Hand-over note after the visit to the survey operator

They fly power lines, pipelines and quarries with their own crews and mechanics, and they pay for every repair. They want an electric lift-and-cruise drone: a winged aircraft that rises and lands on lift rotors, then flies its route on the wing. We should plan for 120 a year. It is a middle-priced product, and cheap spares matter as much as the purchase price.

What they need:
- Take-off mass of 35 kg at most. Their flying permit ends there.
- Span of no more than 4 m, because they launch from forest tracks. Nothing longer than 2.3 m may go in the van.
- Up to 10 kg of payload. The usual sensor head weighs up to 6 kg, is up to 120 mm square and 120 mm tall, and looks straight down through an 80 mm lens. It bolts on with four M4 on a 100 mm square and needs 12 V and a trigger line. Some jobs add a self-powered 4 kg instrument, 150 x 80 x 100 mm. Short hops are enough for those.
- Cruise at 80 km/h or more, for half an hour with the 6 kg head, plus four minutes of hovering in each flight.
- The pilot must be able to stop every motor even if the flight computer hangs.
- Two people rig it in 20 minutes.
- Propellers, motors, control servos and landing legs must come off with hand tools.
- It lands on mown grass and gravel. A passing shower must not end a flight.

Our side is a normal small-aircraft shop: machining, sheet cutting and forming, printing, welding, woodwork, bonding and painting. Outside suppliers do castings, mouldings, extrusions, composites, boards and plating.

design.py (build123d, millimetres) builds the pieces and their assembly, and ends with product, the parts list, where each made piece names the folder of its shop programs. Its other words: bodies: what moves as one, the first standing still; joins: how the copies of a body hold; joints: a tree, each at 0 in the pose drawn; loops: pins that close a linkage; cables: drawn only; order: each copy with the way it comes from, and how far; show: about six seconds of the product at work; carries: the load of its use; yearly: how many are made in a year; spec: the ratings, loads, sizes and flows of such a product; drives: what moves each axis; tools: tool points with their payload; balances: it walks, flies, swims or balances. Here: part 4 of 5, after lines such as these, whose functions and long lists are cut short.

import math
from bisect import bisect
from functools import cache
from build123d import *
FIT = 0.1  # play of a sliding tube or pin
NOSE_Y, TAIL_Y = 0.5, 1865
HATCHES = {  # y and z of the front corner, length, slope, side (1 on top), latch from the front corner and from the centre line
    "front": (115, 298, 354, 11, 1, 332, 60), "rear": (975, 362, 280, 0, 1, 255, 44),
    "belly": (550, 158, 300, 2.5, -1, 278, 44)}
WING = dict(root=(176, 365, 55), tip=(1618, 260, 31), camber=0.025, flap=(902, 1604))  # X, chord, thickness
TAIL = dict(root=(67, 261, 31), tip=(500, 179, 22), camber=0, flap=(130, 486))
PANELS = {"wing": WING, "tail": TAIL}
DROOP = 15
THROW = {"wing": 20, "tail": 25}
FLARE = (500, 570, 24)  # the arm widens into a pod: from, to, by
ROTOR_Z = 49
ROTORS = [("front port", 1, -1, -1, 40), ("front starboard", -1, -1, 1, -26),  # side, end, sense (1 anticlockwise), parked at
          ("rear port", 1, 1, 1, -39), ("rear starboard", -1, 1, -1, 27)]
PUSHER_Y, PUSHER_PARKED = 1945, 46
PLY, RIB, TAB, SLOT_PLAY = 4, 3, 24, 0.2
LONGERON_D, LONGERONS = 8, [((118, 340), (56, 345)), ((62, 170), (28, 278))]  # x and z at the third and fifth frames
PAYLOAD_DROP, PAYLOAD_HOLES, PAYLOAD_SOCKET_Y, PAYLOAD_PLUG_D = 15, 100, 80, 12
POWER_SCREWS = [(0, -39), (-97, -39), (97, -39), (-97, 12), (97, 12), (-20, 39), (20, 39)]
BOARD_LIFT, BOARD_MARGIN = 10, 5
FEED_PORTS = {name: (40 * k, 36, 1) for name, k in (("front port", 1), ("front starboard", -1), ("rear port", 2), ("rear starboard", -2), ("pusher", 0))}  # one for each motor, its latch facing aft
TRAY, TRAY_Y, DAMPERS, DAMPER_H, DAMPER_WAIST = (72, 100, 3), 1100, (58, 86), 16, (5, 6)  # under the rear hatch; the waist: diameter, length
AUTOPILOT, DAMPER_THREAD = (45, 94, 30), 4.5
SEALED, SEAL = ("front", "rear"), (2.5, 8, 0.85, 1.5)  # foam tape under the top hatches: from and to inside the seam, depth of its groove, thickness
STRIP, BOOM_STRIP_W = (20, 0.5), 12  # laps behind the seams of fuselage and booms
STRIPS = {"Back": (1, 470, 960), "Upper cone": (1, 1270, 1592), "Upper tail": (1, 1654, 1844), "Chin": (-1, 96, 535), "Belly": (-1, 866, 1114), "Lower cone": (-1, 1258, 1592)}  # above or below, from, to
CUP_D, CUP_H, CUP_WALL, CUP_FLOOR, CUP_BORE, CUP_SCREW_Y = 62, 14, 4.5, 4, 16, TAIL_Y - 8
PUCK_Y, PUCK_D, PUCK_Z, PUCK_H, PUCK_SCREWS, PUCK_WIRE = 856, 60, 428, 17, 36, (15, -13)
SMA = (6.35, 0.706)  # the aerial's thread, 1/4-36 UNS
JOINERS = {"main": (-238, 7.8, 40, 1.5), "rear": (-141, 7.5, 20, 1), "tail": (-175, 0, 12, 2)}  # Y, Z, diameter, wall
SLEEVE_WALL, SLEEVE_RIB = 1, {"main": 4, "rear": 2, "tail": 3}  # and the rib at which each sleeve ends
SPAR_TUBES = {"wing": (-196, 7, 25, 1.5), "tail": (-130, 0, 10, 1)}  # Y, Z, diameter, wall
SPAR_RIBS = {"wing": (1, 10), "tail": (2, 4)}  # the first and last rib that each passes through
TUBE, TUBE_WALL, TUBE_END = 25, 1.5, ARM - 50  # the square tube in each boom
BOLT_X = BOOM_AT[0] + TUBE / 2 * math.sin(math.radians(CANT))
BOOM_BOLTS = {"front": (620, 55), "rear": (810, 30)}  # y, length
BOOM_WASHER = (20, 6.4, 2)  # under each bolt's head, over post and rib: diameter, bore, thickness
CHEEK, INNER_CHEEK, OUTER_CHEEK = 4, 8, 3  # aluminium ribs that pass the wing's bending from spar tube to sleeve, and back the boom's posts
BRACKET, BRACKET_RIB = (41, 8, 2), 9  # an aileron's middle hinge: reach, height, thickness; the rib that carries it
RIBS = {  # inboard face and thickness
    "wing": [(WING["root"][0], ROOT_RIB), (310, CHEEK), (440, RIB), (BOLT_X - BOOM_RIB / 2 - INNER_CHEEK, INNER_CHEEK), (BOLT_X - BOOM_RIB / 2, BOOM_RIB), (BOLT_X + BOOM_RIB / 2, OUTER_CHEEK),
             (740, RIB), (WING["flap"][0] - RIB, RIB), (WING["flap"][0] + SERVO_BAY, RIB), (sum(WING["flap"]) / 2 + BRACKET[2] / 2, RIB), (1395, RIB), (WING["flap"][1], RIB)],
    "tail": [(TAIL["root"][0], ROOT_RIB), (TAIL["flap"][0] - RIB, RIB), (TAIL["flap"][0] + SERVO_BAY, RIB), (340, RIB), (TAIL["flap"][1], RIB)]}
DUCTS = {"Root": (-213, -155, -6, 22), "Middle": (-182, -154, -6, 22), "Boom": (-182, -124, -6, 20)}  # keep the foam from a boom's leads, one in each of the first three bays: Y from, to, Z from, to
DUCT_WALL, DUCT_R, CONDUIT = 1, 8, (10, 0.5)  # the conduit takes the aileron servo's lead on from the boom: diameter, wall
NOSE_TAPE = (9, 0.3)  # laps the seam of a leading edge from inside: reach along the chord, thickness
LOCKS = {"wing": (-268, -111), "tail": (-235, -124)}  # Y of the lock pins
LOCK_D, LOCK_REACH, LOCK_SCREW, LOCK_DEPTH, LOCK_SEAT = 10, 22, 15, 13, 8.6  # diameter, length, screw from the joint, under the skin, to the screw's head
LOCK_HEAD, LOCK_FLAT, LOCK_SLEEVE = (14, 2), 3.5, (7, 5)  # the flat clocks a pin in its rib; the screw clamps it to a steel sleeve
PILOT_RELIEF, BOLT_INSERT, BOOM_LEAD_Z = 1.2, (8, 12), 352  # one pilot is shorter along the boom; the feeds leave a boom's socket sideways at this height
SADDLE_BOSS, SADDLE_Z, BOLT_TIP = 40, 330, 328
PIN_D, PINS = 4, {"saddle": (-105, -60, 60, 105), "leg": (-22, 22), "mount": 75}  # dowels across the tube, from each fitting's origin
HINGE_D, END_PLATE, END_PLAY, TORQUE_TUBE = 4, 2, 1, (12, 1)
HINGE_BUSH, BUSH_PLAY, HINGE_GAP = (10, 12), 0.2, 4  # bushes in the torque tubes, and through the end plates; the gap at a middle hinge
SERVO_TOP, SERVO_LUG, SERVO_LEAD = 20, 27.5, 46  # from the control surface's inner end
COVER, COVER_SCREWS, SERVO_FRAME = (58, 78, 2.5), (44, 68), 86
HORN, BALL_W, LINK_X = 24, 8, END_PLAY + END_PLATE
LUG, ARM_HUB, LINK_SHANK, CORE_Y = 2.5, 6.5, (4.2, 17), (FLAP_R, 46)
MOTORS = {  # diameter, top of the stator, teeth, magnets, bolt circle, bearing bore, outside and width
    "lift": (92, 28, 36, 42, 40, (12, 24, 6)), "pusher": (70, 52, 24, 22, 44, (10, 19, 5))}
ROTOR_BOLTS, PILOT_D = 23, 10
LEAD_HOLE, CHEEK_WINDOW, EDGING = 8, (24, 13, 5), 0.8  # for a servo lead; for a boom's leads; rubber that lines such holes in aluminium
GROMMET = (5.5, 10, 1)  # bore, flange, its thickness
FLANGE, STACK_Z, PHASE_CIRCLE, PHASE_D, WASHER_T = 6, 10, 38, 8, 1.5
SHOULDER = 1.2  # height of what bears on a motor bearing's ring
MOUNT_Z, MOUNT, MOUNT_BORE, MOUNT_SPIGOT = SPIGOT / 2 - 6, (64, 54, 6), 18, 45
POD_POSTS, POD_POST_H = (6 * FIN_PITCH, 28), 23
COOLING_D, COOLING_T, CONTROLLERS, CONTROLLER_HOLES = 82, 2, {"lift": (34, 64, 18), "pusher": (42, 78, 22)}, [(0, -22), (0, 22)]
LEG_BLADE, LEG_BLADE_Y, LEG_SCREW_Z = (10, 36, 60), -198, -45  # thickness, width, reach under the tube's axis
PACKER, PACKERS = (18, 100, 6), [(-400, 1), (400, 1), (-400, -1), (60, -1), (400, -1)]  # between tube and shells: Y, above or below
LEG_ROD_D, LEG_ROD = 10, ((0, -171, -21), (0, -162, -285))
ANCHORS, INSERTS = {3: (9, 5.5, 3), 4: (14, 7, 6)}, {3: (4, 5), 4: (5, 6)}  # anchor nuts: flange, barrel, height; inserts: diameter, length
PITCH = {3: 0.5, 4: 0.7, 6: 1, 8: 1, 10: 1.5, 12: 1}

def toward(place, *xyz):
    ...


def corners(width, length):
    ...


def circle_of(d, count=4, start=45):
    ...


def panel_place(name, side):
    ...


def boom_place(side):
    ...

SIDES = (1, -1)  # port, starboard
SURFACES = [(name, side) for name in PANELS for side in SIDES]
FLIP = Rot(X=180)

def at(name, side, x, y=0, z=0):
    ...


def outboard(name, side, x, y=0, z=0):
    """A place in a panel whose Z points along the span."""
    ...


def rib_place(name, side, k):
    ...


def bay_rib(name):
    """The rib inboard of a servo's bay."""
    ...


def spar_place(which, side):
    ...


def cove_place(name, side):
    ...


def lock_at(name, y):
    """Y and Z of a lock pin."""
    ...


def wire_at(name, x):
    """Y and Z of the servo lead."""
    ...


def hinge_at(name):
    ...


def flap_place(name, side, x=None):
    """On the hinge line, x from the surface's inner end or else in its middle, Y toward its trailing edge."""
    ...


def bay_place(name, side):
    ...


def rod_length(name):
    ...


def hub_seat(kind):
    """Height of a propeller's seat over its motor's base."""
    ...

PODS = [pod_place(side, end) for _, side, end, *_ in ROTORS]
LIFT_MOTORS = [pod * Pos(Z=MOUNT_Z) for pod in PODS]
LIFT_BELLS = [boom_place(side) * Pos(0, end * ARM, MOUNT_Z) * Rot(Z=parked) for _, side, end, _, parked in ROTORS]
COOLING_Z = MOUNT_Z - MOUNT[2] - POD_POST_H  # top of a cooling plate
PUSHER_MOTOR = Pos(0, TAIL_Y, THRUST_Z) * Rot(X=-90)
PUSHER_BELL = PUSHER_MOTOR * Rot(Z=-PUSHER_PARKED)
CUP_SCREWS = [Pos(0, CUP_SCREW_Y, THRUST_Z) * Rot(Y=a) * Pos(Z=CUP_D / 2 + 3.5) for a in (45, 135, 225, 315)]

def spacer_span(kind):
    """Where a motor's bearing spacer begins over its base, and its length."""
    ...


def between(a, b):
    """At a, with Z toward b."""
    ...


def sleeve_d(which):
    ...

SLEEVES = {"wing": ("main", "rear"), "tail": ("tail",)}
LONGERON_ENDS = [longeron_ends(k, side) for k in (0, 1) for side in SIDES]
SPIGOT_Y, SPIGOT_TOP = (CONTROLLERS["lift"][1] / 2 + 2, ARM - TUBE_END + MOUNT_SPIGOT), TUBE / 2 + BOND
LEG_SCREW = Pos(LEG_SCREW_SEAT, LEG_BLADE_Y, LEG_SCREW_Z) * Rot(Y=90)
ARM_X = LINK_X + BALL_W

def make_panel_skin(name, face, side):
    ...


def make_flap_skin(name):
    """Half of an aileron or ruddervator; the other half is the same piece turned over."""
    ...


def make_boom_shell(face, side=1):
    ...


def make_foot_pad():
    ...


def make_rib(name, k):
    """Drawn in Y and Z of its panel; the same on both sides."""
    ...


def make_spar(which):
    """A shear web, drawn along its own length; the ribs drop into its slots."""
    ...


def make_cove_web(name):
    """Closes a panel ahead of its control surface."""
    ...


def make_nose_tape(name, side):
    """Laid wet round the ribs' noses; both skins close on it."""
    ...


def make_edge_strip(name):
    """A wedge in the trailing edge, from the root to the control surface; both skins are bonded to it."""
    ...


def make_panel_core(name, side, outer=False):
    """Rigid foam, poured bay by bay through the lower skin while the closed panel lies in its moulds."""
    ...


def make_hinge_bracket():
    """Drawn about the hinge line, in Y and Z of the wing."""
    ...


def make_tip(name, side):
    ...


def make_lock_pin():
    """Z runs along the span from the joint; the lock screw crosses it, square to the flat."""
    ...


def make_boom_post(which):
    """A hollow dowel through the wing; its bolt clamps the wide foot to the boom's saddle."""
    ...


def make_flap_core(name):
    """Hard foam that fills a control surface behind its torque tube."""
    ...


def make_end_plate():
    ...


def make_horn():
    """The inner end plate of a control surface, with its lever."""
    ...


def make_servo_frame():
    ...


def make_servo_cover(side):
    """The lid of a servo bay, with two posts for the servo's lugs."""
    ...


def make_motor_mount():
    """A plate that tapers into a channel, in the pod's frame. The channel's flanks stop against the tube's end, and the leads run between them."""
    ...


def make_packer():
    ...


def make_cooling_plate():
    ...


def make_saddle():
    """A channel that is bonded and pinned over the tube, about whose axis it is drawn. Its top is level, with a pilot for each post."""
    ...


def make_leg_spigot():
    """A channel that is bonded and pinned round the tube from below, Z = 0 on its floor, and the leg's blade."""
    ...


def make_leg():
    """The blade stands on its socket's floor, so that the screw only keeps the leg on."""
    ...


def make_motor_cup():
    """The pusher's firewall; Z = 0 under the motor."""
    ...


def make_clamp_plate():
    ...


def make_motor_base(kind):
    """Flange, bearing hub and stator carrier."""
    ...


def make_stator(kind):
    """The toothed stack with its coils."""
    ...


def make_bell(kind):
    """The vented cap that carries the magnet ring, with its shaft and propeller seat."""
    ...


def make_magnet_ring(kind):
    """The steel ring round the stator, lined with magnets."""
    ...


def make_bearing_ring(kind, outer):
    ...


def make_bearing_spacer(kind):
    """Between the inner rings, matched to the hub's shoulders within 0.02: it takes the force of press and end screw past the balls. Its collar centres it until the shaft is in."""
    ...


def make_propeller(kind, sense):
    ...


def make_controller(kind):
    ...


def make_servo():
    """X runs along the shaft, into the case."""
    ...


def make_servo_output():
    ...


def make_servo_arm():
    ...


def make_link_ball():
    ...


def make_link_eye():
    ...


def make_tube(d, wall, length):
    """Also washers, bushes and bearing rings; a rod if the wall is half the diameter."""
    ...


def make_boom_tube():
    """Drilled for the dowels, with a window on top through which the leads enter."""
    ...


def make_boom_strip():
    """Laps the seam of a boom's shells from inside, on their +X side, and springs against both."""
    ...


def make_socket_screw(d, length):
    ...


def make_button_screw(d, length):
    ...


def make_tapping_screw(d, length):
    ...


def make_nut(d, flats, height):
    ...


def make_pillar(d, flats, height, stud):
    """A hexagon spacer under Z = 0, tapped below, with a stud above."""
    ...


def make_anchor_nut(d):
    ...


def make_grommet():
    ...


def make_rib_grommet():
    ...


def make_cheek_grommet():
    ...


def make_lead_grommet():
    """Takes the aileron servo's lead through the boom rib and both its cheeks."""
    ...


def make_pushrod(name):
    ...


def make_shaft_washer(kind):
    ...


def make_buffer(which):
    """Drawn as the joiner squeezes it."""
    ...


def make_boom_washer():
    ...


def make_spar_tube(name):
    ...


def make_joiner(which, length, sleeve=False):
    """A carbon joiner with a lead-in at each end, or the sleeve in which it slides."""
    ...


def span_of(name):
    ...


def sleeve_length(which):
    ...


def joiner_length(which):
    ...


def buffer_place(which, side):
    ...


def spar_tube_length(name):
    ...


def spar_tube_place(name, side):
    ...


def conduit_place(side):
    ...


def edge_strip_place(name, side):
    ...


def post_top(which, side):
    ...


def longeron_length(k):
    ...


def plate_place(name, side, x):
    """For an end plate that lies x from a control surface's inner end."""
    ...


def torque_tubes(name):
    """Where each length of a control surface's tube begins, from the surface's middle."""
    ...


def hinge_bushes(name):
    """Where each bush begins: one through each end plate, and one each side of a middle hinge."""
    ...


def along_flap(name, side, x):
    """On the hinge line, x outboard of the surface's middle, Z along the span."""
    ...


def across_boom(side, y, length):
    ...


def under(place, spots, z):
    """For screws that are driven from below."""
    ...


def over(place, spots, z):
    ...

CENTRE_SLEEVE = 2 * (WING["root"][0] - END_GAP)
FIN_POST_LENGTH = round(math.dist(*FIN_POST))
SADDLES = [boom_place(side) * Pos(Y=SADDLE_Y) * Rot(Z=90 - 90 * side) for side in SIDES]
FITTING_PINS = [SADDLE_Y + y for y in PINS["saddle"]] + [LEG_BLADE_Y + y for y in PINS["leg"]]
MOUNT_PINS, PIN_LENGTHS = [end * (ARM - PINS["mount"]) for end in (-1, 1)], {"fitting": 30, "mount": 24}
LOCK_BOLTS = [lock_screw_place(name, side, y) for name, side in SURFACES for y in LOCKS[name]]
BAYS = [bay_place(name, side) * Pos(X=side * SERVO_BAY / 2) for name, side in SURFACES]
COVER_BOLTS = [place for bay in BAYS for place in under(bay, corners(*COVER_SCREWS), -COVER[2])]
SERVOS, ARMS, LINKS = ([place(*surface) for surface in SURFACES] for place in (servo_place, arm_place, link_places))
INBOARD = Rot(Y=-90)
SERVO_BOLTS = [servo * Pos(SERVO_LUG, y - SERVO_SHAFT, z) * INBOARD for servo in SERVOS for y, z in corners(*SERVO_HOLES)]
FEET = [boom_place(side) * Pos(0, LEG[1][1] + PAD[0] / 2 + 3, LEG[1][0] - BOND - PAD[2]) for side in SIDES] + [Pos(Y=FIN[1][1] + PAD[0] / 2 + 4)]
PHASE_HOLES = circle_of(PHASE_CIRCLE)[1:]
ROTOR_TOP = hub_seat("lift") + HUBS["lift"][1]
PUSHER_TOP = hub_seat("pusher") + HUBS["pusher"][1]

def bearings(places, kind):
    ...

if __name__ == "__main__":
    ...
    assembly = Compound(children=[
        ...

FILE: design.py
        *[rib_place("wing", side, 6) * make_rib("wing", 6) for side in SIDES],  # Wing rib C
        *[rib_place("wing", side, 7) * make_rib("wing", 7) for side in SIDES],  # Wing rib D
        *[rib_place("wing", side, 8) * make_rib("wing", 8) for side in SIDES],  # Wing rib E
        *[rib_place("wing", side, 9) * make_rib("wing", 9) for side in SIDES],  # Wing rib F
        *[rib_place("wing", side, 10) * make_rib("wing", 10) for side in SIDES],  # Wing rib G
        *[rib_place("wing", side, 11) * make_rib("wing", 11) for side in SIDES],  # Wing tip rib
        *[spar_place("front", side) * make_spar("front") for side in SIDES],  # Front spar
        *[spar_place("rear", side) * make_spar("rear") for side in SIDES],  # Rear spar
        *[cove_place("wing", side) * make_cove_web("wing") for side in SIDES],  # Wing cove web
        *[at("wing", side, sum(WING["flap"]) / 2 - side * BRACKET[2] / 2, *hinge_at("wing")) * Location(Plane.YZ) * make_hinge_bracket() for side in SIDES],  # Hinge bracket
        *[outboard("wing", side, WING["root"][0], *JOINERS["main"][:2]) * make_joiner("main", sleeve_length("main"), True) for side in SIDES],  # Wing main sleeve
        *[outboard("wing", side, WING["root"][0], *JOINERS["rear"][:2]) * make_joiner("rear", sleeve_length("rear"), True) for side in SIDES],  # Wing rear sleeve
        *[buffer_place("main", side) * make_buffer("main") for side in SIDES],  # Main buffer
        *[buffer_place("rear", side) * make_buffer("rear") for side in SIDES],  # Rear buffer
        *[spar_tube_place("wing", side) * make_spar_tube("wing") for side in SIDES],  # Wing spar tube
        *[Pos(side * BOLT_X, BOOM_BOLTS["front"][0], SADDLE_Z) * make_boom_post("front") for side in SIDES],  # Front boom post
        *[Pos(side * BOLT_X, BOOM_BOLTS["rear"][0], SADDLE_Z) * make_boom_post("rear") for side in SIDES],  # Rear boom post
        *[post_top(which, side) * make_boom_washer() for side in SIDES for which in BOOM_BOLTS],  # Boom washer
        *[post_top("front", side) * Pos(Z=BOOM_WASHER[2]) * make_button_screw(6, BOOM_BOLTS["front"][1]) for side in SIDES],  # Front boom bolt
        *[post_top("rear", side) * Pos(Z=BOOM_WASHER[2]) * make_button_screw(6, BOOM_BOLTS["rear"][1]) for side in SIDES],  # Rear boom bolt
        *[outboard(name, side, PANELS[name]["root"][0], *lock_at(name, y)) * Rot(Z=90 + 90 * side) * make_lock_pin() for name, side in SURFACES for y in LOCKS[name]],  # Lock pin
        *[place * FLIP * make_tube(LOCK_SLEEVE[0], (LOCK_SLEEVE[0] - 4.2) / 2, LOCK_SLEEVE[1]) for place in LOCK_BOLTS],  # Lock sleeve
        *[place * make_socket_screw(4, 12) for place in LOCK_BOLTS],  # Lock screw
        panel_place("tail", 1) * make_panel_skin("tail", 1, 1),  # Port tail upper skin-1
        panel_place("tail", 1) * make_panel_skin("tail", -1, 1),  # Port tail lower skin-1
        panel_place("tail", -1) * make_panel_skin("tail", 1, -1),  # Starboard tail upper skin-1
        panel_place("tail", -1) * make_panel_skin("tail", -1, -1),  # Starboard tail lower skin-1
        panel_place("tail", 1) * make_panel_core("tail", 1),  # Port tail core-1
        panel_place("tail", -1) * make_panel_core("tail", -1),  # Starboard tail core-1
        panel_place("tail", 1) * make_nose_tape("tail", 1),  # Port tail nose tape-1
        panel_place("tail", -1) * make_nose_tape("tail", -1),  # Starboard tail nose tape-1
        *[edge_strip_place("tail", side) * make_edge_strip("tail") for side in SIDES],  # Tail edge strip
        panel_place("tail", 1) * make_tip("tail", 1),  # Port tail tip-1
        panel_place("tail", -1) * make_tip("tail", -1),  # Starboard tail tip-1
        *[rib_place("tail", side, 0) * make_rib("tail", 0) for side in SIDES],  # Tail root rib
        *[rib_place("tail", side, 1) * make_rib("tail", 1) for side in SIDES],  # Tail rib A
        *[rib_place("tail", side, 2) * make_rib("tail", 2) for side in SIDES],  # Tail rib B
        *[rib_place("tail", side, 3) * make_rib("tail", 3) for side in SIDES],  # Tail rib C
        *[rib_place("tail", side, 4) * make_rib("tail", 4) for side in SIDES],  # Tail tip rib
        *[cove_place("tail", side) * make_cove_web("tail") for side in SIDES],  # Tail cove web
        *[outboard("tail", side, TAIL["root"][0], JOINERS["tail"][0]) * make_joiner("tail", sleeve_length("tail"), True) for side in SIDES],  # Tail sleeve
        *[spar_tube_place("tail", side) * make_spar_tube("tail") for side in SIDES],  # Tail spar tube

        *[flap_place("wing", side) * Rot(Y=turn) * make_flap_skin("wing") for side in SIDES for turn in (0, 180)],  # Aileron skin
        *[flap_place("tail", side) * Rot(Y=turn) * make_flap_skin("tail") for side in SIDES for turn in (0, 180)],  # Ruddervator skin
        *[flap_place("wing", side) * make_flap_core("wing") for side in SIDES],  # Aileron core
        *[flap_place("tail", side) * make_flap_core("tail") for side in SIDES],  # Ruddervator core
        *[along_flap("wing", side, x) * make_tube(*TORQUE_TUBE, length) for side in SIDES for x, length in torque_tubes("wing")],  # Aileron tube
        *[along_flap("tail", side, x) * make_tube(*TORQUE_TUBE, length) for side in SIDES for x, length in torque_tubes("tail")],  # Ruddervator tube
        *[along_flap(name, side, x) * make_tube(HINGE_BUSH[0] - FIT, (HINGE_BUSH[0] - HINGE_D) / 2 - FIT, HINGE_BUSH[1]) for name, side in SURFACES for x in hinge_bushes(name)],  # Hinge bush
        *[outboard("wing", side, WING["flap"][0] - RIB, *hinge_at("wing")) * make_tube(HINGE_D, HINGE_D / 2, span_of("wing") + 2 * RIB) for side in SIDES],  # Aileron rod
        *[outboard("tail", side, TAIL["flap"][0] - RIB, *hinge_at("tail")) * make_tube(HINGE_D, HINGE_D / 2, span_of("tail") + 2 * RIB) for side in SIDES],  # Ruddervator rod
        *[plate_place(name, side, END_PLAY) * make_horn() for name, side in SURFACES],  # Horn
        *[plate_place(name, side, span_of(name) - LINK_X) * make_end_plate() for name, side in SURFACES],  # End plate
        *[bay * make_servo_frame() for bay in BAYS],  # Servo frame
        *[bay_place(name, 1) * make_servo_cover(1) for name in PANELS],  # Port servo cover
        *[bay_place(name, -1) * make_servo_cover(-1) for name in PANELS],  # Starboard servo cover
        *[place * make_button_screw(3, 8) for place in COVER_BOLTS],  # Cover screw
        *[place * Pos(Z=-COVER[2] - RIB) * FLIP * make_anchor_nut(3) for place in COVER_BOLTS],  # Cover nut
        *[place * make_servo() for place in SERVOS],  # Servo
        *[place * make_tapping_screw(2.9, 9.5) for place in SERVO_BOLTS],  # Servo screw
        *[place * make_servo_output() for place in ARMS],  # Servo output
        *[place * make_servo_arm() for place in ARMS],  # Servo arm
        *[place * Pos(X=ARM_X) * INBOARD * make_button_screw(3, 6) for place in ARMS],  # Arm screw
        *[place * make_link_ball() for ends in LINKS for place in ends],  # Link ball
        *[place * make_link_eye() for ends in LINKS for place in ends],  # Link eye
        *[place * Pos(Z=LINK_SHANK[1]) * make_nut(3, 5.5, 2.4) for ends in LINKS for place in ends],  # Jam nut
        *[a * Pos(Z=(math.dist(a.position, b.position) - rod_length("wing")) / 2) * FLIP * make_pushrod("wing") for a, b in LINKS[:2]],  # Aileron pushrod
        *[a * Pos(Z=(math.dist(a.position, b.position) - rod_length("tail")) / 2) * FLIP * make_pushrod("tail") for a, b in LINKS[2:]],  # Ruddervator pushrod
        *[a * Pos(X=-BALL_W / 2) * INBOARD * make_socket_screw(3, 12) for a, _ in LINKS],  # Ball screw
        *[b * Pos(X=BALL_W / 2) * Rot(Y=90) * make_socket_screw(3, 16) for _, b in LINKS],  # Horn screw
        *[b * Pos(X=-BALL_W / 2 - END_PLATE) * INBOARD * make_nut(3, 5.5, 4) for _, b in LINKS],  # Horn nut

        boom_place(1) * make_boom_shell(1, 1),  # Port boom top-1
        boom_place(-1) * make_boom_shell(1, -1),  # Starboard boom top-1
        *[boom_place(side) * make_boom_shell(-1) for side in SIDES],  # Boom bottom
        *[boom_place(side) * make_boom_tube() for side in SIDES],  # Boom tube
        *[boom_place(side) * Rot(Z=turn) * make_boom_strip() for side in SIDES for turn in (0, 180)],  # Boom seam strip
        *[across_boom(side, y, PIN_LENGTHS["fitting"]) * make_tube(PIN_D, PIN_D / 2, PIN_LENGTHS["fitting"]) for side in SIDES for y in FITTING_PINS],  # Fitting pin
        *[across_boom(side, y, PIN_LENGTHS["mount"]) * make_tube(PIN_D, PIN_D / 2, PIN_LENGTHS["mount"]) for side in SIDES for y in MOUNT_PINS],  # Mount pin
        *[boom_place(side) * Pos(0, y, face * (SPIGOT_TOP + PACKER[2] / 2) - PACKER[2] / 2) * make_packer() for side in SIDES for y, face in PACKERS],  # Packer
        *[place * make_saddle() for place in SADDLES],  # Saddle
        *[Pos(side * BOLT_X, y, BOLT_TIP + BOLT_INSERT[1]) * FLIP * make_tube(BOLT_INSERT[0], 1, BOLT_INSERT[1]) for side in SIDES for y, _ in BOOM_BOLTS.values()],  # Bolt insert
        *[boom_place(side) * Pos(0, LEG_BLADE_Y, -SPIGOT_TOP) * make_leg_spigot() for side in SIDES],  # Leg spigot
        *[boom_place(side) * make_leg() for side in SIDES],  # Leg
        *[boom_place(side) * between(*LEG_ROD) * make_tube(LEG_ROD_D, LEG_ROD_D / 2, math.dist(*LEG_ROD)) for side in SIDES],  # Leg rod
        *[boom_place(side) * LEG_SCREW * make_button_screw(4, 12) for side in SIDES],  # Leg screw
        *[place * make_foot_pad() for place in FEET],  # Foot pad
        *[pod * make_motor_mount() for pod in PODS],  # Motor mount
        *[place * make_pillar(3, 5.5, POD_POST_H, MOUNT[2]) for pod in PODS for place in over(pod, corners(*POD_POSTS), COOLING_Z + POD_POST_H)],  # Pod pillar
        *[pod * Pos(Z=COOLING_Z - COOLING_T) * make_cooling_plate() for pod in PODS],  # Cooling plate
        *[place * make_button_screw(3, 8) for pod in PODS for place in under(pod, corners(*POD_POSTS), COOLING_Z - COOLING_T)],  # Plate screw
        *[pod * Pos(Z=COOLING_Z) * make_controller("lift") for pod in PODS],  # Lift controller
        *[place * make_button_screw(3, 6) for pod in PODS for place in under(pod, CONTROLLER_HOLES, COOLING_Z - COOLING_T)],  # Controller screw
        *[place * make_socket_screw(4, 12) for motor in LIFT_MOTORS for place in under(motor, circle_of(MOTORS["lift"][4]), -MOUNT[2])],  # Lift motor screw
        *[place * make_motor_base("lift") for place in LIFT_MOTORS],  # Lift motor base

        *[place * make_stator("lift") for place in LIFT_MOTORS],  # Lift stator
        *[place * make_bell("lift") for place in LIFT_BELLS],  # Lift bell
        *[place * make_magnet_ring("lift") for place in LIFT_BELLS],  # Lift magnet ring
        *[place * make_bearing_ring("lift", True) for place in bearings(LIFT_MOTORS, "lift")],  # Lift outer ring
        *[place * make_bearing_ring("lift", False) for place in bearings(LIFT_BELLS, "lift")],  # Lift inner ring
        *[place * Pos(Z=spacer_span("lift")[0]) * make_bearing_spacer("lift") for place in LIFT_BELLS],  # Lift bearing spacer
        *[place * Pos(Z=-WASHER_T) * make_shaft_washer("lift") for place in LIFT_BELLS],  # Lift shaft washer
        *[place * Pos(Z=-WASHER_T) * FLIP * make_button_screw(4, 10) for place in (*LIFT_BELLS, PUSHER_BELL)],  # Shaft screw
        *[bell * Pos(Z=ROTOR_Z - MOUNT_Z) * make_propeller("lift", -1) for bell, rotor in zip(LIFT_BELLS, ROTORS) if rotor[3] < 0],  # Clockwise rotor
        *[bell * Pos(Z=ROTOR_Z - MOUNT_Z) * make_propeller("lift", 1) for bell, rotor in zip(LIFT_BELLS, ROTORS) if rotor[3] > 0],  # Anticlockwise rotor
        *[bell * Pos(Z=ROTOR_TOP) * make_clamp_plate() for bell in LIFT_BELLS],  # Clamp plate
        *[place * make_socket_screw(3, 18) for bell in LIFT_BELLS for place in over(bell, circle_of(ROTOR_BOLTS), ROTOR_TOP + COOLING_T)],  # Rotor screw

        PUSHER_MOTOR * make_motor_cup(),  # Motor cup-1
        *[place * make_grommet() for place in over(PUSHER_MOTOR, PHASE_HOLES, -CUP_FLOOR)],  # Grommet
        *[rib_place("wing", side, 1) * make_rib_grommet() for side in SIDES],  # Rib grommet
        *[rib_place("wing", side, 3) * make_cheek_grommet() for side in SIDES],  # Cheek grommet
        *[outboard("wing", side, RIBS["wing"][3][0], *wire_at("wing", BOLT_X)) * make_lead_grommet() for side in SIDES],  # Lead grommet
        *[place * make_socket_screw(3, 8) for place in CUP_SCREWS],  # Cup screw
        *[place * make_socket_screw(4, 10) for place in under(PUSHER_MOTOR, circle_of(MOTORS["pusher"][4], start=0), -CUP_FLOOR)],  # Pusher motor screw
        PUSHER_MOTOR * Rot(Z=45) * make_motor_base("pusher"),  # Pusher motor base-1
        PUSHER_MOTOR * make_stator("pusher"),  # Pusher stator-1
        PUSHER_BELL * make_bell("pusher"),  # Pusher bell-1
        PUSHER_BELL * make_magnet_ring("pusher"),  # Pusher magnet ring-1
        *[place * make_bearing_ring("pusher", True) for place in bearings([PUSHER_MOTOR], "pusher")],  # Pusher outer ring
        *[place * make_bearing_ring("pusher", False) for place in bearings([PUSHER_BELL], "pusher")],  # Pusher inner ring
        PUSHER_BELL * Pos(Z=spacer_span("pusher")[0]) * make_bearing_spacer("pusher"),  # Pusher bearing spacer-1
        PUSHER_BELL * Pos(Z=-WASHER_T) * make_shaft_washer("pusher"),  # Pusher shaft washer-1
        PUSHER_BELL * Pos(Z=PUSHER_Y - TAIL_Y) * FLIP * make_propeller("pusher", 1),  # Pusher propeller-1
        PUSHER_BELL * Pos(Z=PUSHER_TOP) * make_tube(20, 4.75, 2),  # Propeller washer-1
        PUSHER_BELL * Pos(Z=PUSHER_TOP + 2) * make_nut(10, 16, 11.4),  # Propeller nut-1
    ])


# ---------------------------------------------------------------- pieces

HANDS = {1: "Port", -1: "Starboard"}
FLAPS = {"wing": "Aileron", "tail": "Ruddervator"}
FRAME_NAMES = ["Nose frame", "Front frame", "Middle frame", "Rear frame", "Tail frame"]
RIB_NAMES = {"wing": ["Wing root rib", "Wing rib A", "Wing rib B", "Inner boom cheek", "Boom rib", "Outer boom cheek", *(f"Wing rib {k}" for k in "CDEFG"), "Wing tip rib"],
             "tail": ["Tail root rib", *(f"Tail rib {k}" for k in "ABC"), "Tail tip rib"]}
METAL_RIBS = ["Wing rib A", "Inner boom cheek", "Outer boom cheek"]
DECK_BOXES = ["Servo regulator-1", "Avionics regulator-1", "Avionics regulator-2", "Payload regulator-1", "Telemetry radio-1", "Receiver-1"]
LIFT_MOTOR, PUSHER = "brushless outrunner motor 92 mm, stator 83 x 17, 170 rpm/V, 48 V 100 A", "brushless outrunner motor 70 mm, 140 rpm/V, 48 V 70 A, 3 kW"
SERVO_NAME, BALL_LINK = "brushless servo 7.4 V, 3 N m, 40 x 20", "ball link M3"
WHITE, BLACK, CARBON = "white paint", "black plastic", "#1c1c1e plastic"


def xyz(vector):
    return [round(v, 4) + 0 for v in vector]


def made(material, finish, *names, **words):
    return {name: {"folder": name.lower().replace(" ", "_"), "material": material, "finish": finish, **words} for name in names}


def pairs(*names):
    return [f"{hand} {name}" for name in names for hand in HANDS.values()]


def standard(size, *names, **words):
    return {name: {"bought": size, **words} for name in names}


def unit(name, grams, finish=BLACK, material="ABS", **words):
    return {"bought": name, "grams": grams, "finish": finish, "material": material, **words}


def thread(d, a, b, male=False, pitch=None):
    return {"male": male, "d": d, "pitch": pitch or PITCH[d], "from": xyz(a), "to": xyz(b)}


def tapped(d, spots, z0, z1):
    return [thread(d, (x, y, z0), (x, y, z1)) for x, y in spots]


def carbon_tube(d, wall, length):
    size = f"tube {d:g} x {d - 2 * wall:g}" if wall < d / 2 else f"rod {d:g}"
    return unit(f"carbon fibre {size} x {length:.0f}", round(0.00155 * math.pi * (d - wall) * wall * length), CARBON, "carbon fibre")


def pillar(d, height, stud, grams):
    return unit(f"hexagon spacer M{d} x {height}, male and female", grams, "aluminium", "aluminium", threads=[thread(d, (0, 0, 0), (0, 0, stud), True), thread(d, (0, 0, -height), (0, 0, 2.5 * d - height))])


def motor_pieces(kind, name, grams, bearing, cap):
    title, seat = kind.capitalize(), hub_seat(kind)
    hub = tapped(3, circle_of(ROTOR_BOLTS), seat, seat - 7.5) if kind == "lift" else [thread(PILOT_D, (0, 0, PUSHER_TOP), (0, 0, PUSHER_TOP + 16), True)]
    return {f"{title} motor base": unit(name, grams[0], "#2a2a2c paint", "aluminium", threads=tapped(4, circle_of(MOTORS[kind][4]), 0, FLANGE)),
            f"{title} stator": unit(name, grams[1], "copper", "steel"),
            f"{title} bell": unit(name, grams[2], cap, "aluminium", threads=tapped(4, [(0, 0)], FIT, 12) + hub),
            f"{title} magnet ring": unit(name, grams[3], "blackened steel", "steel"),
            f"{title} bearing spacer": unit(f"bearing spacer {MOTORS[kind][5][0]} x {spacer_span(kind)[1]} with centring collar", grams[4], "aluminium", "aluminium"),
            f"{title} shaft washer": unit(f"washer 4.3 x {MOTORS[kind][5][0] + 2 * SHOULDER} x {WASHER_T}", 1.5, "steel", "steel"),
            **standard(bearing, f"{title} outer ring", f"{title} inner ring")}


AXIS = [(0, 0)]
# Screws in metal threads are thread-locked; no join says so
# Of those undone in the field, the boom bolts run in locking inserts and the lock screws carry a nylon patch
PIECES = {
    **made("PC", WHITE, *pairs("fuselage half", "wing upper skin", "wing lower skin", "tail upper skin", "tail lower skin", "boom top"),
           "Front hatch", "Rear hatch", "Belly hatch", "Boom bottom", "Aileron skin", "Ruddervator skin"),
    **made("PA12", WHITE, *pairs("wing tip", "tail tip", "tail root", "servo cover"), "Fin", "Leg", "Sink frame", "Front grip", "Rear grip"),
    **made("PA12", "white plastic", *pairs("root block"), *(f"{name.capitalize()} {part}" for name in HATCHES for part in ("sill", "tongue")), "Tail yoke", "Tail ring", *(f"{which} duct" for which in DUCTS)),
    **made("PA12", BLACK, "Puck base"),
    **made("plywood", "plywood", *FRAME_NAMES, *(rib for name in PANELS for rib in RIB_NAMES[name] if rib not in METAL_RIBS), "Battery floor", "Keel", "Pack stop", "Wing deck", "Rear deck", "Beam",
           "Front spar", "Rear spar", "Wing cove web", "Tail cove web", "Servo frame", "Packer"),
    **made("phenolic laminate", CARBON, "Autopilot tray", "Payload plate", "Horn", "End plate", "Hinge bracket"),
    **made("spruce", "spruce", "Wing edge strip", "Tail edge strip"),
    **made("foam", "white plastic", "Aileron core", "Ruddervator core"),
    **made("rubber EPDM", "light grey rubber", "Foot pad"),
    **made("aluminium 6061-T6", "aluminium", "Nose bush", "Front boom post", "Rear boom post", "Cooling plate", "Heat sink", *METAL_RIBS),
    **made("aluminium 6061-T6", "#2a2a2c paint", "Clamp plate"),
    **made("aluminium 6061-T6", "aluminium", "Lock pin", threads=[thread(4, (-LOCK_D / 2, 0, -LOCK_SCREW), (LOCK_FLAT, 0, -LOCK_SCREW))]),
    **made("aluminium 6061-T6", "aluminium", "Motor mount", "Saddle", "Leg spigot", "Motor cup", "Fin plug"),
    **made("FR4", "green plastic", "Power board", "Signal board"),
    **motor_pieces("lift", LIFT_MOTOR, (66, 360, 70, 138, 3), "BEARING 6901", "#8e8b88 paint"),
    **motor_pieces("pusher", PUSHER, (85, 310, 65, 195, 5), "BEARING 6800", "#2a2a2c paint"),
    "Clockwise rotor": unit("carbon propeller 26 x 8.5 inch, clockwise", 72, CARBON, "carbon fibre"),
    "Anticlockwise rotor": unit("carbon propeller 26 x 8.5 inch, anticlockwise", 72, CARBON, "carbon fibre"),
    "Pusher propeller": unit("carbon pusher propeller 24 x 12 inch", 105, CARBON, "carbon fibre"),
    "Lift controller": unit("brushless motor controller 60 V 120 A, with current limit, on a base plate", 115, "#2a2a2c paint", "aluminium", threads=tapped(3, CONTROLLER_HOLES, 0, 6)),
    "Pusher controller": unit("brushless motor controller 60 V 120 A, with current limit and brake, on a base plate", 150, "#2a2a2c paint", "aluminium", threads=tapped(3, CONTROLLER_HOLES, 0, 6)),
    "Servo": unit(SERVO_NAME, 68, material="aluminium"),
    "Servo output": unit(SERVO_NAME, 4, "steel", "steel", threads=[thread(3, (ARM_X + 2, 0, 0), (ARM_X + 8, 0, 0))]),
    "Servo arm": unit("servo arm 25T, 24 mm", 3, "aluminium", "aluminium", threads=[thread(3, (ARM_X, 0, -HORN), (ARM_X + 3, 0, -HORN))]),
    "Link ball": unit(BALL_LINK, 1.3, "brass", "brass"),
    "Link eye": unit(BALL_LINK, 0.6, material="PA6", threads=tapped(3, AXIS, LINK_SHANK[1], LINK_SHANK[1] - 11)),
    "Battery pack": unit("lithium polymer battery 12S 44.4 V 20 Ah, 20 C, with protection and thermistor", 3960, "#3b4a63 plastic"),
    "Strap": unit("hook and loop strap 20 mm", 18, material="fabric", flexible=True),
    "Main socket": unit("anti-spark board socket 2 x 300 A", 26, "yellow plastic", "PA6"),
    "Main plug": unit("anti-spark plug 2 x 300 A, latching", 26, "yellow plastic", "PA6"),
    "Feed socket": unit("board socket 2 x 120 A", 9, material="PA6"),
    "Feed plug": unit("plug 2 x 120 A, latching", 9, material="PA6"),
    "Shunt": unit("four-terminal shunt 0.1 milliohm 36 W, 69 x 18, board mount", 24, "copper", "copper"),
    "Main switch": unit("solid-state relay 60 V 400 A with precharge, board mount", 70, "#2a2a2c paint", "aluminium"),
    "Root socket": unit("blind-mate socket 4 x 120 A and 7 signals, snap-in crimp contacts, flanged", 28, material="PA6"),
    "Root plug": unit("blind-mate plug 4 x 120 A and 7 signals, snap-in crimp contacts, floating flange", 28, material="PA6"),
    "Boom socket": unit("blind-mate socket 4 x 120 A and 4 signals, snap-in crimp contacts, side entry, flanged", 28, material="PA6"),
    "Boom plug": unit("blind-mate plug 4 x 120 A and 4 signals, snap-in crimp contacts, side entry, floating flange", 28, material="PA6"),
    "Servo socket": unit("miniature round socket, 3 x 5 A", 1, material="PA6"),
    "Servo plug": unit("miniature round plug, 3 x 5 A", 1, material="PA6"),
    "Tail socket": unit("round connector socket, 3 x 5 A", 3, material="PA6"),
    "Payload socket": unit("round connector socket, 2 x 8 A and 6 signals", 5, material="PA6"),
    "Tail plug": unit("round connector plug, 3 x 5 A", 3, material="PA6"),
    "Autopilot": unit("autopilot with three inertial sensors and barometer, two supply inputs, 5 V 1 A", 75),
    "Servo regulator": unit("step-down regulator 60 V to 7.4 V 15 A", 36),
    "Avionics regulator": unit("step-down regulator 60 V to 5 V 5 A", 30),
    "Payload regulator": unit("step-down regulator 60 V to 12 V 8 A", 34),
    "Telemetry radio": unit("telemetry radio 900 MHz, 5 V 1 A", 32),
    "Receiver": unit("radio control receiver 2.4 GHz with isolated normally open switch output, two supply inputs, 5 V", 12),
    "Airspeed sensor": unit("airspeed sensor 5 V", 10),
    "Satellite puck": unit("satellite receiver with compass, 5 V", 48, threads=tapped(3, [(side * PUCK_SCREWS / 2, 0) for side in SIDES], 0, 6)),
    "Pitot": unit("pitot-static tube 6 x 140", 9, "#55565a paint", "aluminium"),
    "Arming button": unit("latching push button 12 mm, changeover, sealed", 6, threads=[thread(12, (0, 0, 0), (0, 0, -16), True)]),
    "Weight switch": unit("sealed plunger switch 10 N, closed when pressed", 8),
    "Button nut": unit("panel nut M12 x 1", 1, "brass", "brass", threads=tapped(12, AXIS, 0, 2)),
    "Aerial": unit("whip aerial 900 MHz with knuckle and SMA bulkhead", 16, threads=[thread(SMA[0], (0, 0, 0), (0, 0, -10), True, SMA[1])]),
    "Aerial nut": unit("SMA panel nut", 0.5, "brass", "brass", threads=[thread(SMA[0], (0, 0, 0), (0, 0, 2), pitch=SMA[1])]),
    "Grommet": unit(f"flanged rubber grommet {PHASE_D} x {GROMMET[0]}", 0.2, "black rubber", "rubber"),
    "Rib grommet": unit(f"rubber grommet strip {CHEEK} x {EDGING}", 0.3, "black rubber", "rubber"),
    "Cheek grommet": unit(f"rubber grommet strip {INNER_CHEEK} x {EDGING}", 0.5, "black rubber", "rubber"),
    "Lead grommet": unit(f"rubber cable sleeve {LEAD_HOLE} x {EDGING}", 0.5, "black rubber", "rubber"),
    # 0.1 kg on four of these dampers at 22 Hz, a third of the rotors' speed
    "Damper": unit("silicone gel isolator 10 x 16, 0.5 N/mm, M3 both ends", 2, "grey rubber", "silicone", threads=tapped(3, AXIS, 0, DAMPER_THREAD) + tapped(3, AXIS, DAMPER_H, DAMPER_H - DAMPER_THREAD)),
    **{f"{name.capitalize()} hatch seal": unit(f"self-adhesive foam tape 5 x {SEAL[3]}", 2, "black rubber", "foam") for name in SEALED},
    **{f"{name} seam strip": unit(f"glass laminate strip {STRIP[0]} x {STRIP[1]} x {y1 - y0}", round(0.018 * (y1 - y0)), "white plastic", "glass fibre", flexible=True) for name, (_, y0, y1) in STRIPS.items()},
    "Boom seam strip": unit(f"glass laminate strip {BOOM_STRIP_W} x {STRIP[1]} x {2 * FLARE[0]}", 11, "white plastic", "glass fibre", flexible=True),
    **{tape: unit(f"glass tape 30 x {NOSE_TAPE[1]}, laid in epoxy", grams, "white plastic", "glass fibre", flexible=True) for name, grams in (("wing", 20), ("tail", 5)) for tape in pairs(f"{name} nose tape")},
    "Lead conduit": unit(f"nylon tube {CONDUIT[0]} x {CONDUIT[0] - 2 * CONDUIT[1]:g}", 5, "white plastic", "PA6"),
    "Boom washer": unit(f"stainless washer {BOOM_WASHER[1]} x {BOOM_WASHER[0]} x {BOOM_WASHER[2]}", 4.5, "blackened steel", "stainless steel"),
    **{core: unit("two-part rigid polyurethane foam, 30 kg/m3, poured", grams, "white plastic", "foam") for name, grams in (("wing", 156), ("outer wing", 47), ("tail", 22)) for core in pairs(f"{name} core")},
    **{f"{which.capitalize()} buffer": unit(f"self-adhesive foam disc {JOINERS[which][2]} x 2", 0.2, "black rubber", "foam") for which in SLEEVES["wing"]},
    "Hinge bush": unit(f"nylon plain bush {HINGE_D} x {HINGE_BUSH[0]} x {HINGE_BUSH[1]}", 0.9, "white plastic", "PA6"),
    "Lock sleeve": unit(f"stainless spacer sleeve 4.2 x {LOCK_SLEEVE[0]} x {LOCK_SLEEVE[1]}", 1, "steel", "stainless steel"),
    "Bolt insert": unit(f"stainless screw-locking thread insert M6 x {BOLT_INSERT[1]}, M8 x 1 outside", 2, "steel", "stainless steel",
                        threads=[*tapped(6, AXIS, 0, BOLT_INSERT[1]), thread(BOLT_INSERT[0], (0, 0, 0), (0, 0, BOLT_INSERT[1]), True)]),
    **{f"{which.capitalize()} pin": {"bought": f"ISO2338 {PIN_D}x{length}"} for which, length in PIN_LENGTHS.items()},
    "Leg rod": carbon_tube(LEG_ROD_D, LEG_ROD_D / 2, math.dist(*LEG_ROD)),
    **dict.fromkeys(("Anchor nut", "Payload nut"), unit("bonded anchor nut M4", 2, "steel", "steel", threads=tapped(4, AXIS, 0, ANCHORS[4][2]))),
    **dict.fromkeys(("Box nut", "Cover nut"), unit("bonded anchor nut M3", 0.7, "steel", "steel", threads=tapped(3, AXIS, 0, ANCHORS[3][2]))),
    "Plug insert": unit("knurled press-in insert for wood, M3 x 5", 0.3, "brass", "brass", threads=tapped(3, AXIS, 0, -INSERTS[3][1])),
    "Board spacer": unit(f"hexagon spacer M3 x {BOARD_LIFT}", 0.6, "aluminium", "aluminium", threads=tapped(3, AXIS, 0, BOARD_LIFT)),
    "Payload pillar": pillar(4, PAYLOAD_DROP, 10, 5),
    "Pod pillar": pillar(3, POD_POST_H, MOUNT[2], 2),
    "Boom tube": unit(f"carbon fibre square tube {TUBE} x {TUBE_WALL} x {2 * TUBE_END}", 230, CARBON, "carbon fibre"),
    "Upper longeron": carbon_tube(LONGERON_D, 1, longeron_length(0)),
    "Lower longeron": carbon_tube(LONGERON_D, 1, longeron_length(1)),
    **{f"{name.capitalize()} spar tube": carbon_tube(*SPAR_TUBES[name][2:], spar_tube_length(name)) for name in PANELS},
    "Fin post": carbon_tube(*JOINERS["tail"][2:], FIN_POST_LENGTH),
    "Tail sleeve": carbon_tube(sleeve_d("tail"), SLEEVE_WALL, sleeve_length("tail")),
    **{f"{which.capitalize()} joiner": carbon_tube(*JOINERS[which][2:], joiner_length(which)) for which in JOINERS},
    **{f"{which.capitalize()} centre sleeve": carbon_tube(sleeve_d(which), SLEEVE_WALL, CENTRE_SLEEVE) for which in SLEEVES["wing"]},
    **{f"Wing {which} sleeve": carbon_tube(sleeve_d(which), SLEEVE_WALL, sleeve_length(which)) for which in SLEEVES["wing"]},
    **{f"{flap} tube": carbon_tube(*TORQUE_TUBE, torque_tubes(name)[0][1]) for name, flap in FLAPS.items()},
    **{f"{flap} rod": carbon_tube(HINGE_D, HINGE_D / 2, span_of(name) + 2 * RIB) for name, flap in FLAPS.items()},
    **{f"{flap} pushrod": {"bought": f"ROD M3x{rod_length(name)}"} for name, flap in FLAPS.items()},
    **{f"{which.capitalize()} boom bolt": {"bought": f"ISO7380 M6x{length}"} for which, (_, length) in BOOM_BOLTS.items()},
    **standard("TAPPING 2.2x6.5", "Tongue screw", "Grip screw"),
    **standard("TAPPING 2.9x9.5", "Servo screw"),
    **standard("ISO7380 M3x6", "Puck screw", "Board screw", "Tray screw", "Arm screw", "Controller screw", "Socket screw"),
    **standard("ISO7380 M3x8", "Spacer screw", "Damper screw", "Plate screw", "Cover screw", "Plug screw", "Sink screw"),
    **standard("ISO7380 M3x10", "Box screw"),
    **standard("ISO7380 M4x8", "Latch screw"),
    **standard("ISO7380 M4x10", "Shaft screw"),  # thread-locked; it turns with the shaft and carries no torque
    **standard("ISO7380 M4x12", "Leg screw", "Fin screw"),
    **standard("ISO4762 M3x8", "Cup screw"),
    **standard("ISO4762 M3x12", "Ball screw"),
    **standard("ISO4762 M3x16", "Horn screw"),
    **standard("ISO4762 M3x18", "Rotor screw"),  # thread-locked
    **standard("ISO4762 M4x10", "Pusher motor screw"),  # thread-locked
    **standard("ISO4762 M4x12", "Lift motor screw", "Payload screw", "Lock screw"),
    **standard("INSERT M3x5", "Socket insert", "Sink insert"),
    **standard("INSERT M4x6", "Latch insert"),
    **standard("ISO4032 M3", "Jam nut"),
    **standard("ISO10511 M3", "Horn nut"),
    **standard("ISO7040 M10", "Propeller nut"),  # at 20 N m the propeller's seat holds four times the motor's peak
    **standard("ISO7089 M10", "Propeller washer"),
}


# ---------------------------------------------------------------- joins, joints and order of assembly, unit by unit

BODIES, JOINS, JOINTS, LOOPS, DRIVES, ORDER = {"frame": []}, [], [], [], [], []
PORTWARD, AFT, ABOVE = Vector(1, 0, 0), Vector(0, 1, 0), Vector(0, 0, 1)
HALVES = [f"{name}-1" for name in pairs("fuselage half")]


def some(name, count, k=1):
    """The k-th set of so many copies."""
    return [f"{name}-{count * (k - 1) + n}" for n in range(1, count + 1)]


def join(how, first, second):
    first, second = ([names] if isinstance(names, str) else names for names in (first, second))
    JOINS.extend([a, b, how] for a in first for b in second)


def put(names, way=None, travel=60):
    step = {"put": [names] if isinstance(names, str) else list(names)}
    return step if way is None else {**step, "from": xyz(Vector(way).normalized()), "travel": travel}


def axis_of(place):
    return toward(place, 0, 0, 1)


def singly(names, places, travel=30):
    """Each along its own axis."""
    return [put(name, axis_of(place), travel) for name, place in zip(names, places)]


def group(name, *steps):
    ORDER.append({"group": name, "steps": list(steps)})
    return f"@{name}"


def hinge(name, on, place, axis, copies, **words):
    BODIES[name] = copies
    JOINTS.append({"name": name, "type": "hinge", "on": on, "moves": name, "at": xyz(place.position), "axis": xyz(axis), **words})


def motor(kind, k, shaft_screw):
    """Builds a motor; gives its group, its stator and what turns in it."""
    title = kind.capitalize()
    way = axis_of(LIFT_MOTORS[k - 1] if kind == "lift" else PUSHER_MOTOR)
    base, stator, bell, magnets, spacer, washer = (f"{title} {part}-{k}" for part in ("motor base", "stator", "bell", "magnet ring", "bearing spacer", "shaft washer"))
    outer, inner = some(f"{title} outer ring", 2, k), some(f"{title} inner ring", 2, k)
    join("glue", base, stator)
    join("press", base, outer)
    join("press", bell, inner)  # on an anvil under the lower inner ring, which backs the upper one through the spacer
    join("glue", bell, magnets)
    rotor = group(f"{kind} bell {k}", put(bell), put(magnets, -way, 90))
    built = group(f"{kind} motor {k}", put(base), put(stator, way, 70), put([outer[0], inner[0]], -way, 20), put(spacer, way, 60), put([outer[1], inner[1]], way, 20),
                  put(rotor, way, 80), put(washer, -way, 10), put(shaft_screw, -way, 20))
    return built, stator, [bell, magnets, *inner, spacer, washer, shaft_screw]


def control_surface(k):
    """An aileron or ruddervator with its servo and linkage; gives the steps that fit them to their panel."""
    name, side = SURFACES[k - 1]
    flap, n, title = FLAPS[name], 1 + (side < 0), f"{HANDS[side]} {FLAPS[name]}".lower()
    place, out, up = flap_place(name, side), axis_of(outboard(name, side, 0)), axis_of(BAYS[k - 1])
    skins, core, ends = some(f"{flap} skin", 2, n), f"{flap} core-{n}", [f"Horn-{k}", f"End plate-{k}"]
    tubes, bushes = some(f"{flap} tube", len(torque_tubes(name)), n), some("Hinge bush", 4, k) if name == "wing" else some("Hinge bush", 2, k + 2)
    join("glue", skins, [core, *tubes])
    for end, tube, bush in zip(ends, (tubes[0], tubes[-1]), bushes):
        join("glue", end, [core, tube, bush, *skins])
        join("glue", tube, bush)
    laid = list(tubes)
    for half, (tube, bush, way) in enumerate(zip(tubes, bushes[2:], (out, -out))):
        join("glue", tube, bush)
        laid[half] = group(f"{title} tube {half + 1}", put(tube), put(bush, way, 20))
    surface = group(title, put(skins[1]), *(put(piece, axis_of(place), 20) for piece in (*laid, core, skins[0])),
                    put(bushes[0], -out, 20), put(bushes[1], out, 20), put(ends[0], -out, 10), put(ends[1], out, 10))
    balls, eyes, nuts, pushrod = some("Link ball", 2, k), some("Link eye", 2, k), some("Jam nut", 2, k), f"{flap} pushrod-{n}"
    along = axis_of(LINKS[k - 1][0])
    link = group(f"{title} pushrod", put(pushrod), put(nuts[0], -along, 20), put(nuts[1], along, 20), put([eyes[0], balls[0]], -along, 20), put([eyes[1], balls[1]], along, 20))
    case, output, arm = f"Servo-{k}", f"Servo output-{k}", f"Servo arm-{k}"
    servo = group(f"{title} servo", put([case, output]), put(arm, -out, 15), put(f"Arm screw-{k}", -out, 15))
    lid = group(f"{title} servo cover", put(f"{HANDS[side]} servo cover-{1 + (name == 'tail')}"), put(servo, up, 50), put(some("Servo screw", 4, k), -out, 40))
    swing = [-THROW[name] + DROOP * (name == "wing"), THROW[name] + DROOP * (name == "wing")]
    span = out * side
    hinge(title, "frame", place, span, [*skins, core, *tubes, *bushes, *ends, balls[1], f"Horn screw-{k}", f"Horn nut-{k}"], range=swing)
    hinge(f"{title} servo", "frame", ARMS[k - 1] * Pos(X=SERVO_TOP), span, [output, arm, f"Arm screw-{k}", balls[0], f"Ball screw-{k}"], range=swing)
    hinge(f"{title} pushrod", f"{title} servo", LINKS[k - 1][0], span, [pushrod, *eyes, *nuts], range=[-swing[1] - 2, 2 - swing[0]])
    LOOPS.append({"between": [f"{title} pushrod", title], "at": xyz(LINKS[k - 1][1].position), "axis": xyz(span)})
    DRIVES.append({"joint": title, "by": [case, output], "rated": 1.2, "peak": 3, "speed": 400})
    hung = [put(surface, toward(place, 0, 1, 0), 90), put(f"{flap} rod-{n}", out, span_of(name) + 40)]
    join("press", f"Servo plug-{k}", f"Servo socket-{k}")  # sprung contacts, pulled apart by hand
    linked = [{**put(f"Servo plug-{k}"), "path": [xyz(out * 20), xyz(toward(BAYS[k - 1], 0, -20, 0)), xyz(-up * 60)]}, put(lid, -up, 60), put(some("Cover screw", 4, k), -up, 30), put(link, -up, 60),
              put(f"Ball screw-{k}", -out, 20), put(f"Horn screw-{k}", out, 25), put(f"Horn nut-{k}", -out, 15)]
    return hung, linked


def flying_panel(k):
    """A wing or a tail panel, complete."""
    name, side = SURFACES[k - 1]
    hand, n, title = HANDS[side], 1 + (side < 0), name.capitalize()
    up, out = axis_of(panel_place(name, side)), axis_of(outboard(name, side, 0))
    skins = [f"{hand} {name} {face} skin-1" for face in ("lower", "upper")]
    ribs, pins = [f"{rib}-{n}" for rib in RIB_NAMES[name]], some("Lock pin", 2, k)
    tube, web, frame, cap = f"{title} spar tube-{n}", f"{title} cove web-{n}", f"Servo frame-{k}", f"{hand} {name} tip-1"
    bay, laps = bay_rib(name), [f"{hand} {name} nose tape-1", f"{title} edge strip-{n}"]
    sleeves = {which: f"Wing {which} sleeve-{n}" if name == "wing" else f"Tail sleeve-{n}" for which in SLEEVES[name]}
    hung, linked = control_surface(k)
    join("glue", skins, [*ribs, web, cap, *laps])
    cores = [f"{hand} {name} core-1", *[f"{hand} outer wing core-1"] * (name == "wing")]
    join("glue", cores, skins)
    join("glue", ribs[bay], f"Servo socket-{k}")
    join("glue", ribs[0], pins)
    join("glue", frame, [*ribs[bay : bay + 2], *some("Cover nut", 4, k)])
    join("glue", web, ribs[bay:])
    join("glue", f"{FLAPS[name]} rod-{n}", [ribs[bay], ribs[-1]])
    join("glue", tube, ribs[SPAR_RIBS[name][0] : SPAR_RIBS[name][1] + 1])
    for which, sleeve in sleeves.items():  # the sleeves of wings and fuselage cure on the same pair of mandrels
        join("glue", sleeve, ribs[: SLEEVE_RIB[which] + 1])
    if name == "wing":
        spars, posts = [f"Front spar-{n}", f"Rear spar-{n}"], [f"Front boom post-{n}", f"Rear boom post-{n}"]
        join("glue", spars, [*skins, *ribs[1:-1]])
        join("press", ribs[0], some("Plug insert", 2, n))  # held by a knurl that is not drawn
        join("press", ribs[4], some("Plug insert", 2, n + 2))
        washers, ducts, conduit = some("Boom washer", 2, n), [f"{which} duct-{n}" for which in DUCTS], f"Lead conduit-{n}"
        join("glue", ribs[4], [*posts, ribs[3], ribs[5]])
        join("glue", ribs[4], washers)  # bedded in sealant, which closes the skin; the bolts shut the rib in between them and the posts' shoulders
        for duct, *ends in zip(ducts, ribs, ribs[1:]):
            join("glue", duct, ends)
        join("glue", conduit, ribs[5:8])
        threaded = group(f"{hand.lower()} conduit rib", put(ribs[6]), put(conduit, axis_of(conduit_place(side)), 180))
        join("glue", f"Hinge bracket-{n}", ribs[BRACKET_RIB])
        root = group(f"{hand.lower()} root rib", put(ribs[0]), put(pins, out, 40), put(some("Plug insert", 2, n), -out, 20))
        boom_rib = group(f"{hand.lower()} boom rib", put(ribs[4]), put(some("Plug insert", 2, n + 2), -ABOVE, 70))
        grommets = [f"{which} grommet-{n}" for which in ("Rib", "Cheek", "Lead")]
        for grommet, rib in zip(grommets, (1, 3, 3)):
            join("glue", grommet, ribs[rib])
        buffers = [f"{which.capitalize()} buffer-{n}" for which in sleeves]
        for which, buffer in zip(sleeves, buffers):
            join("glue", buffer, ribs[SLEEVE_RIB[which]])
        lattice = [put(boom_rib), put(spars, -up, 60), put([*ribs[1:4], ribs[5], *ribs[7:-1]], up, 60), put(threaded, up, 60), put(grommets, -out, 40), put(ducts, up, 60), put(tube, out, 1320),
                   put(ribs[-1], out, 20), put(root, -out, 40), put(buffers, -out, 440), put(sleeves.values(), -out, 440), put(f"Hinge bracket-{n}", -out, 20)]
        # The harness is drawn through the ducts with its contacts crimped on. They snap into both housings outside the wing, and the spare length goes back into the ducts
        plugged = [put(posts, -ABOVE, 70), put(washers, ABOVE, 20), put(f"Root plug-{n}", -out, 40), put(some("Plug screw", 2, n), -out, 20), put(f"Boom socket-{n}", -ABOVE, 40), put(some("Socket screw", 2, n + 2), -ABOVE, 30)]
    else:
        join("glue", ribs[0], f"Tail plug-{n}")  # in silicone, so that it draws out at the joint's face
        root = group(f"{hand.lower()} tail root rib", put(ribs[0]), put(pins, out, 40))
        lattice = [put(sleeves.values()), put(root, -out, 40), *(put(rib, out, 300) for rib in ribs[1:-1]), put(tube, out, 320)]
        plugged = [put(f"Tail plug-{n}", -out, 30)]
    back = toward(panel_place(name, side), 0, 1, 0)
    frame = group(f"{hand.lower()} {name} servo frame", put(frame), put(some("Cover nut", 4, k), up, 20))
    closing = [put(f"Servo socket-{k}", out, 20), put(web, back, 80), *[put(ribs[-1], out, 20)] * (name == "tail"), put(frame, -up, 40), put(laps[0], -back, 30),
               put(skins[0], -up, 60), put(laps[1], up, 20), put(skins[1], up, 60), {**put(cores), "in_place": "poured"}]
    return group(f"{hand.lower()} {name}", *lattice, *closing, *plugged, *hung, put(cap, out, 30), *linked)


def lift_unit(k):
    """Gives the steps that fit out a pod, and those that fit its rotor."""
    name, _, _, sense, _ = ROTORS[k - 1]
    up, (built, stator, turning) = axis_of(PODS[k - 1]), motor("lift", k, f"Shaft screw-{k}")
    rotor = [f"{'Anticlockwise' if sense > 0 else 'Clockwise'} rotor-{1 + (k > 2)}", f"Clamp plate-{k}"]
    hinge(f"{name} rotor", "frame", LIFT_MOTORS[k - 1], up * sense, [*turning, *rotor, *some("Rotor screw", 4, k)])
    # Hover asks 2.3 N m as drawn and 2.8 at 35 kg; the controller's limit of 100 A gives 5.6 N m, and 6000 rpm give 147 N at 4.8 N m, with 78 A from the packs
    DRIVES.append({"joint": f"{name} rotor", "by": [stator, turning[0]], "rated": 3.6, "peak": 5.6, "speed": 6000 * 6})
    cooled = group(f"{name} controller", put(f"Cooling plate-{k}"), put(f"Lift controller-{k}", up, 20), put(some("Controller screw", 2, k), -up, 15))
    fitted = [put(built, up, 40), put(some("Lift motor screw", 4, k), -up, 60), put(some("Pod pillar", 4, k), -up, 60), put(cooled, -up, 40), put(some("Plate screw", 4, k), -up, 20)]
    return fitted, [put(rotor[0], up, 40), put(rotor[1], up, 20), put(some("Rotor screw", 4, k), up, 30)]


def boom(side):
    """A boom with its pods and leg, and the steps that fit its rotors."""
    n, place = 1 + (side < 0), boom_place(side)
    up, tube, shells = axis_of(place), f"Boom tube-{n}", [f"Boom bottom-{n}", f"{HANDS[side]} boom top-1"]
    mounts, (front, rear) = [f"Motor mount-{n}", f"Motor mount-{n + 2}"], (lift_unit(n), lift_unit(n + 2))
    packers = some("Packer", len(PACKERS), n)
    join("glue", tube, [*mounts, *packers, f"Saddle-{n}", f"Leg spigot-{n}"])
    join("glue", shells[1], packers[:2])
    join("glue", shells[0], packers[2:])
    strips, pins = some("Boom seam strip", 2, n), some("Fitting pin", len(FITTING_PINS), n) + some("Mount pin", 2, n)
    join("glue", shells, strips)
    join("glue", *shells)
    for pin, fitting in zip(pins, [f"Saddle-{n}"] * len(PINS["saddle"]) + [f"Leg spigot-{n}"] * len(PINS["leg"]) + mounts):
        join("glue", pin, fitting)
    join("glue", f"Leg-{n}", [f"Leg rod-{n}", f"Foot pad-{n}"])
    title = f"{HANDS[side].lower()} boom"
    bottom = group(f"{title} bottom", put(shells[0]), put(strips, up, 20))
    leg = group(f"{title} leg", put(f"Leg-{n}"), put(f"Leg rod-{n}", -axis_of(place * between(*LEG_ROD)), 280))
    return group(title, put(tube), put(packers[:2], up, 20), put(packers[2:], -up, 20),
                 put(mounts[0], -AFT, 60), put(mounts[1], AFT, 60), put(f"Saddle-{n}", up, 40), put(f"Leg spigot-{n}", -up, 40), put(pins, toward(place, 1, 0, 0), 40),
                 put(some("Bolt insert", 2, n), ABOVE, 20), put(bottom, -up, 80), put(shells[1], up, 60), put(f"Boom plug-{n}", ABOVE, 40), put(some("Plug screw", 2, n + 2), ABOVE, 30),
                 *front[0], *rear[0], put(leg, -up, 60), put(f"Leg screw-{n}", axis_of(place * LEG_SCREW), 70), put(f"Foot pad-{n}", -up, 20)), front[1] + rear[1]

def pusher():
    built, stator, turning = motor("pusher", 1, "Shaft screw-5")
    propeller = ["Pusher propeller-1", "Propeller washer-1", "Propeller nut-1"]
    hinge("pusher", "frame", PUSHER_MOTOR, -AFT, turning + propeller)
    # 70 A give 4.7 N m. At full throttle, standing, the propeller takes 4.1 N m and 61 A at 5500 rpm on 44.4 V, and the controller's 70 A limit is just reached on fresh packs
    # At 25 m/s it gives 43 to 68 N against some 30 of drag, at 6000 rpm at most
    DRIVES.append({"joint": "pusher", "by": [stator, turning[0]], "rated": 2.5, "peak": 4.5, "speed": 6000 * 6})
    join("press", "Motor cup-1", some("Grommet", 3))  # drawn as squeezed
    cup = group("pusher in its cup", put("Motor cup-1"), put(some("Grommet", 3), -AFT, 20), put(built, AFT, 20), put(some("Pusher motor screw", 4), -AFT, 30))
    return [put(cup, AFT, 40), *singly(some("Cup screw", 4), CUP_SCREWS)], [put(name, AFT, 50) for name in propeller]


def skeleton():
    frames, beams, sleeves = [f"{name}-1" for name in FRAME_NAMES], some("Beam", 2), ["Main centre sleeve-1", "Rear centre sleeve-1"]
    longerons, blocks = some("Upper longeron", 2) + some("Lower longeron", 2), [f"{name}-1" for name in pairs("root block")]
    join("glue", HALVES, frames)  # their square edges are bedded in fillets of thickened epoxy that are not drawn
    join("glue", "Battery floor-1", [*frames[:2], *some("Pack stop", 2), *some("Box nut", 2, 7), "Weight switch-1"])
    join("glue", some("Keel", 2), ["Battery floor-1", *frames[:2]])
    join("glue", "Wing deck-1", [*frames[1:3], *beams, *some("Anchor nut", 4)])
    join("glue", "Rear deck-1", [*frames[2:4], *some("Box nut", 12)])
    join("glue", beams, [*frames[1:3], *sleeves])
    join("glue", longerons, frames[2:])
    join("glue", blocks, sleeves)
    slants, roots = [b - a for a, b in LONGERON_ENDS], []
    for n, (side, root, half) in enumerate(zip(SIDES, blocks, HALVES), 1):
        join("glue", root, half)
        join("press", root, some("Socket insert", 2, n))  # melted in
        roots.append(put(group(root[:-2].lower(), put(root), put(some("Socket insert", 2, n), PORTWARD * side, 30)), PORTWARD * side, 40))
    sockets = ["Main switch-1", "Shunt-1", *some("Main socket", 2), *some("Feed socket", len(FEED_PORTS))]
    join("solder", "Power board-1", sockets)
    power = group("power board", put("Power board-1"), put(sockets, ABOVE, 30))
    count = len(POWER_SCREWS)
    spacers, below, above = (some(name, count + 4) for name in ("Board spacer", "Spacer screw", "Board screw"))
    floor = group("battery floor", put("Battery floor-1"), put(some("Box nut", 2, 7) + some("Keel", 2) + ["Weight switch-1"], -ABOVE, 50), put([*some("Pack stop", 2), "Airspeed sensor-1"], ABOVE, 30), put(some("Box screw", 2, 7), ABOVE, 40),
                  put(spacers[:count], ABOVE, 20), put(below[:count], -ABOVE, 60), put(power, ABOVE, 40), put(above[:count], ABOVE, 40))
    deck = group("rear deck", put("Rear deck-1"), put(some("Box nut", 12), -ABOVE, 20), put(spacers[count:] + some("Damper", 4), ABOVE, 20), put(below[count:] + some("Damper screw", 4), -ABOVE, 20),
                 put("Signal board-1", ABOVE, 20), put(above[count:], ABOVE, 20), put(DECK_BOXES, ABOVE, 40), put(some("Box screw", 12), ABOVE, 40))
    return [put("Wing deck-1"), put([*beams, *some("Anchor nut", 4)], ABOVE, 120), put(frames[1], -AFT, 30), put(frames[2], AFT, 30), put(deck, AFT, 420), put(frames[3], AFT, 30),
            put(longerons[0], slants[0], 450), put(frames[4], slants[0], 30), *(put(name, slant, 680) for name, slant in zip(longerons[1:], slants[1:])),
            put(floor, -AFT, 430), put(frames[0], -AFT, 30), put(sleeves, PORTWARD, 380), *roots]
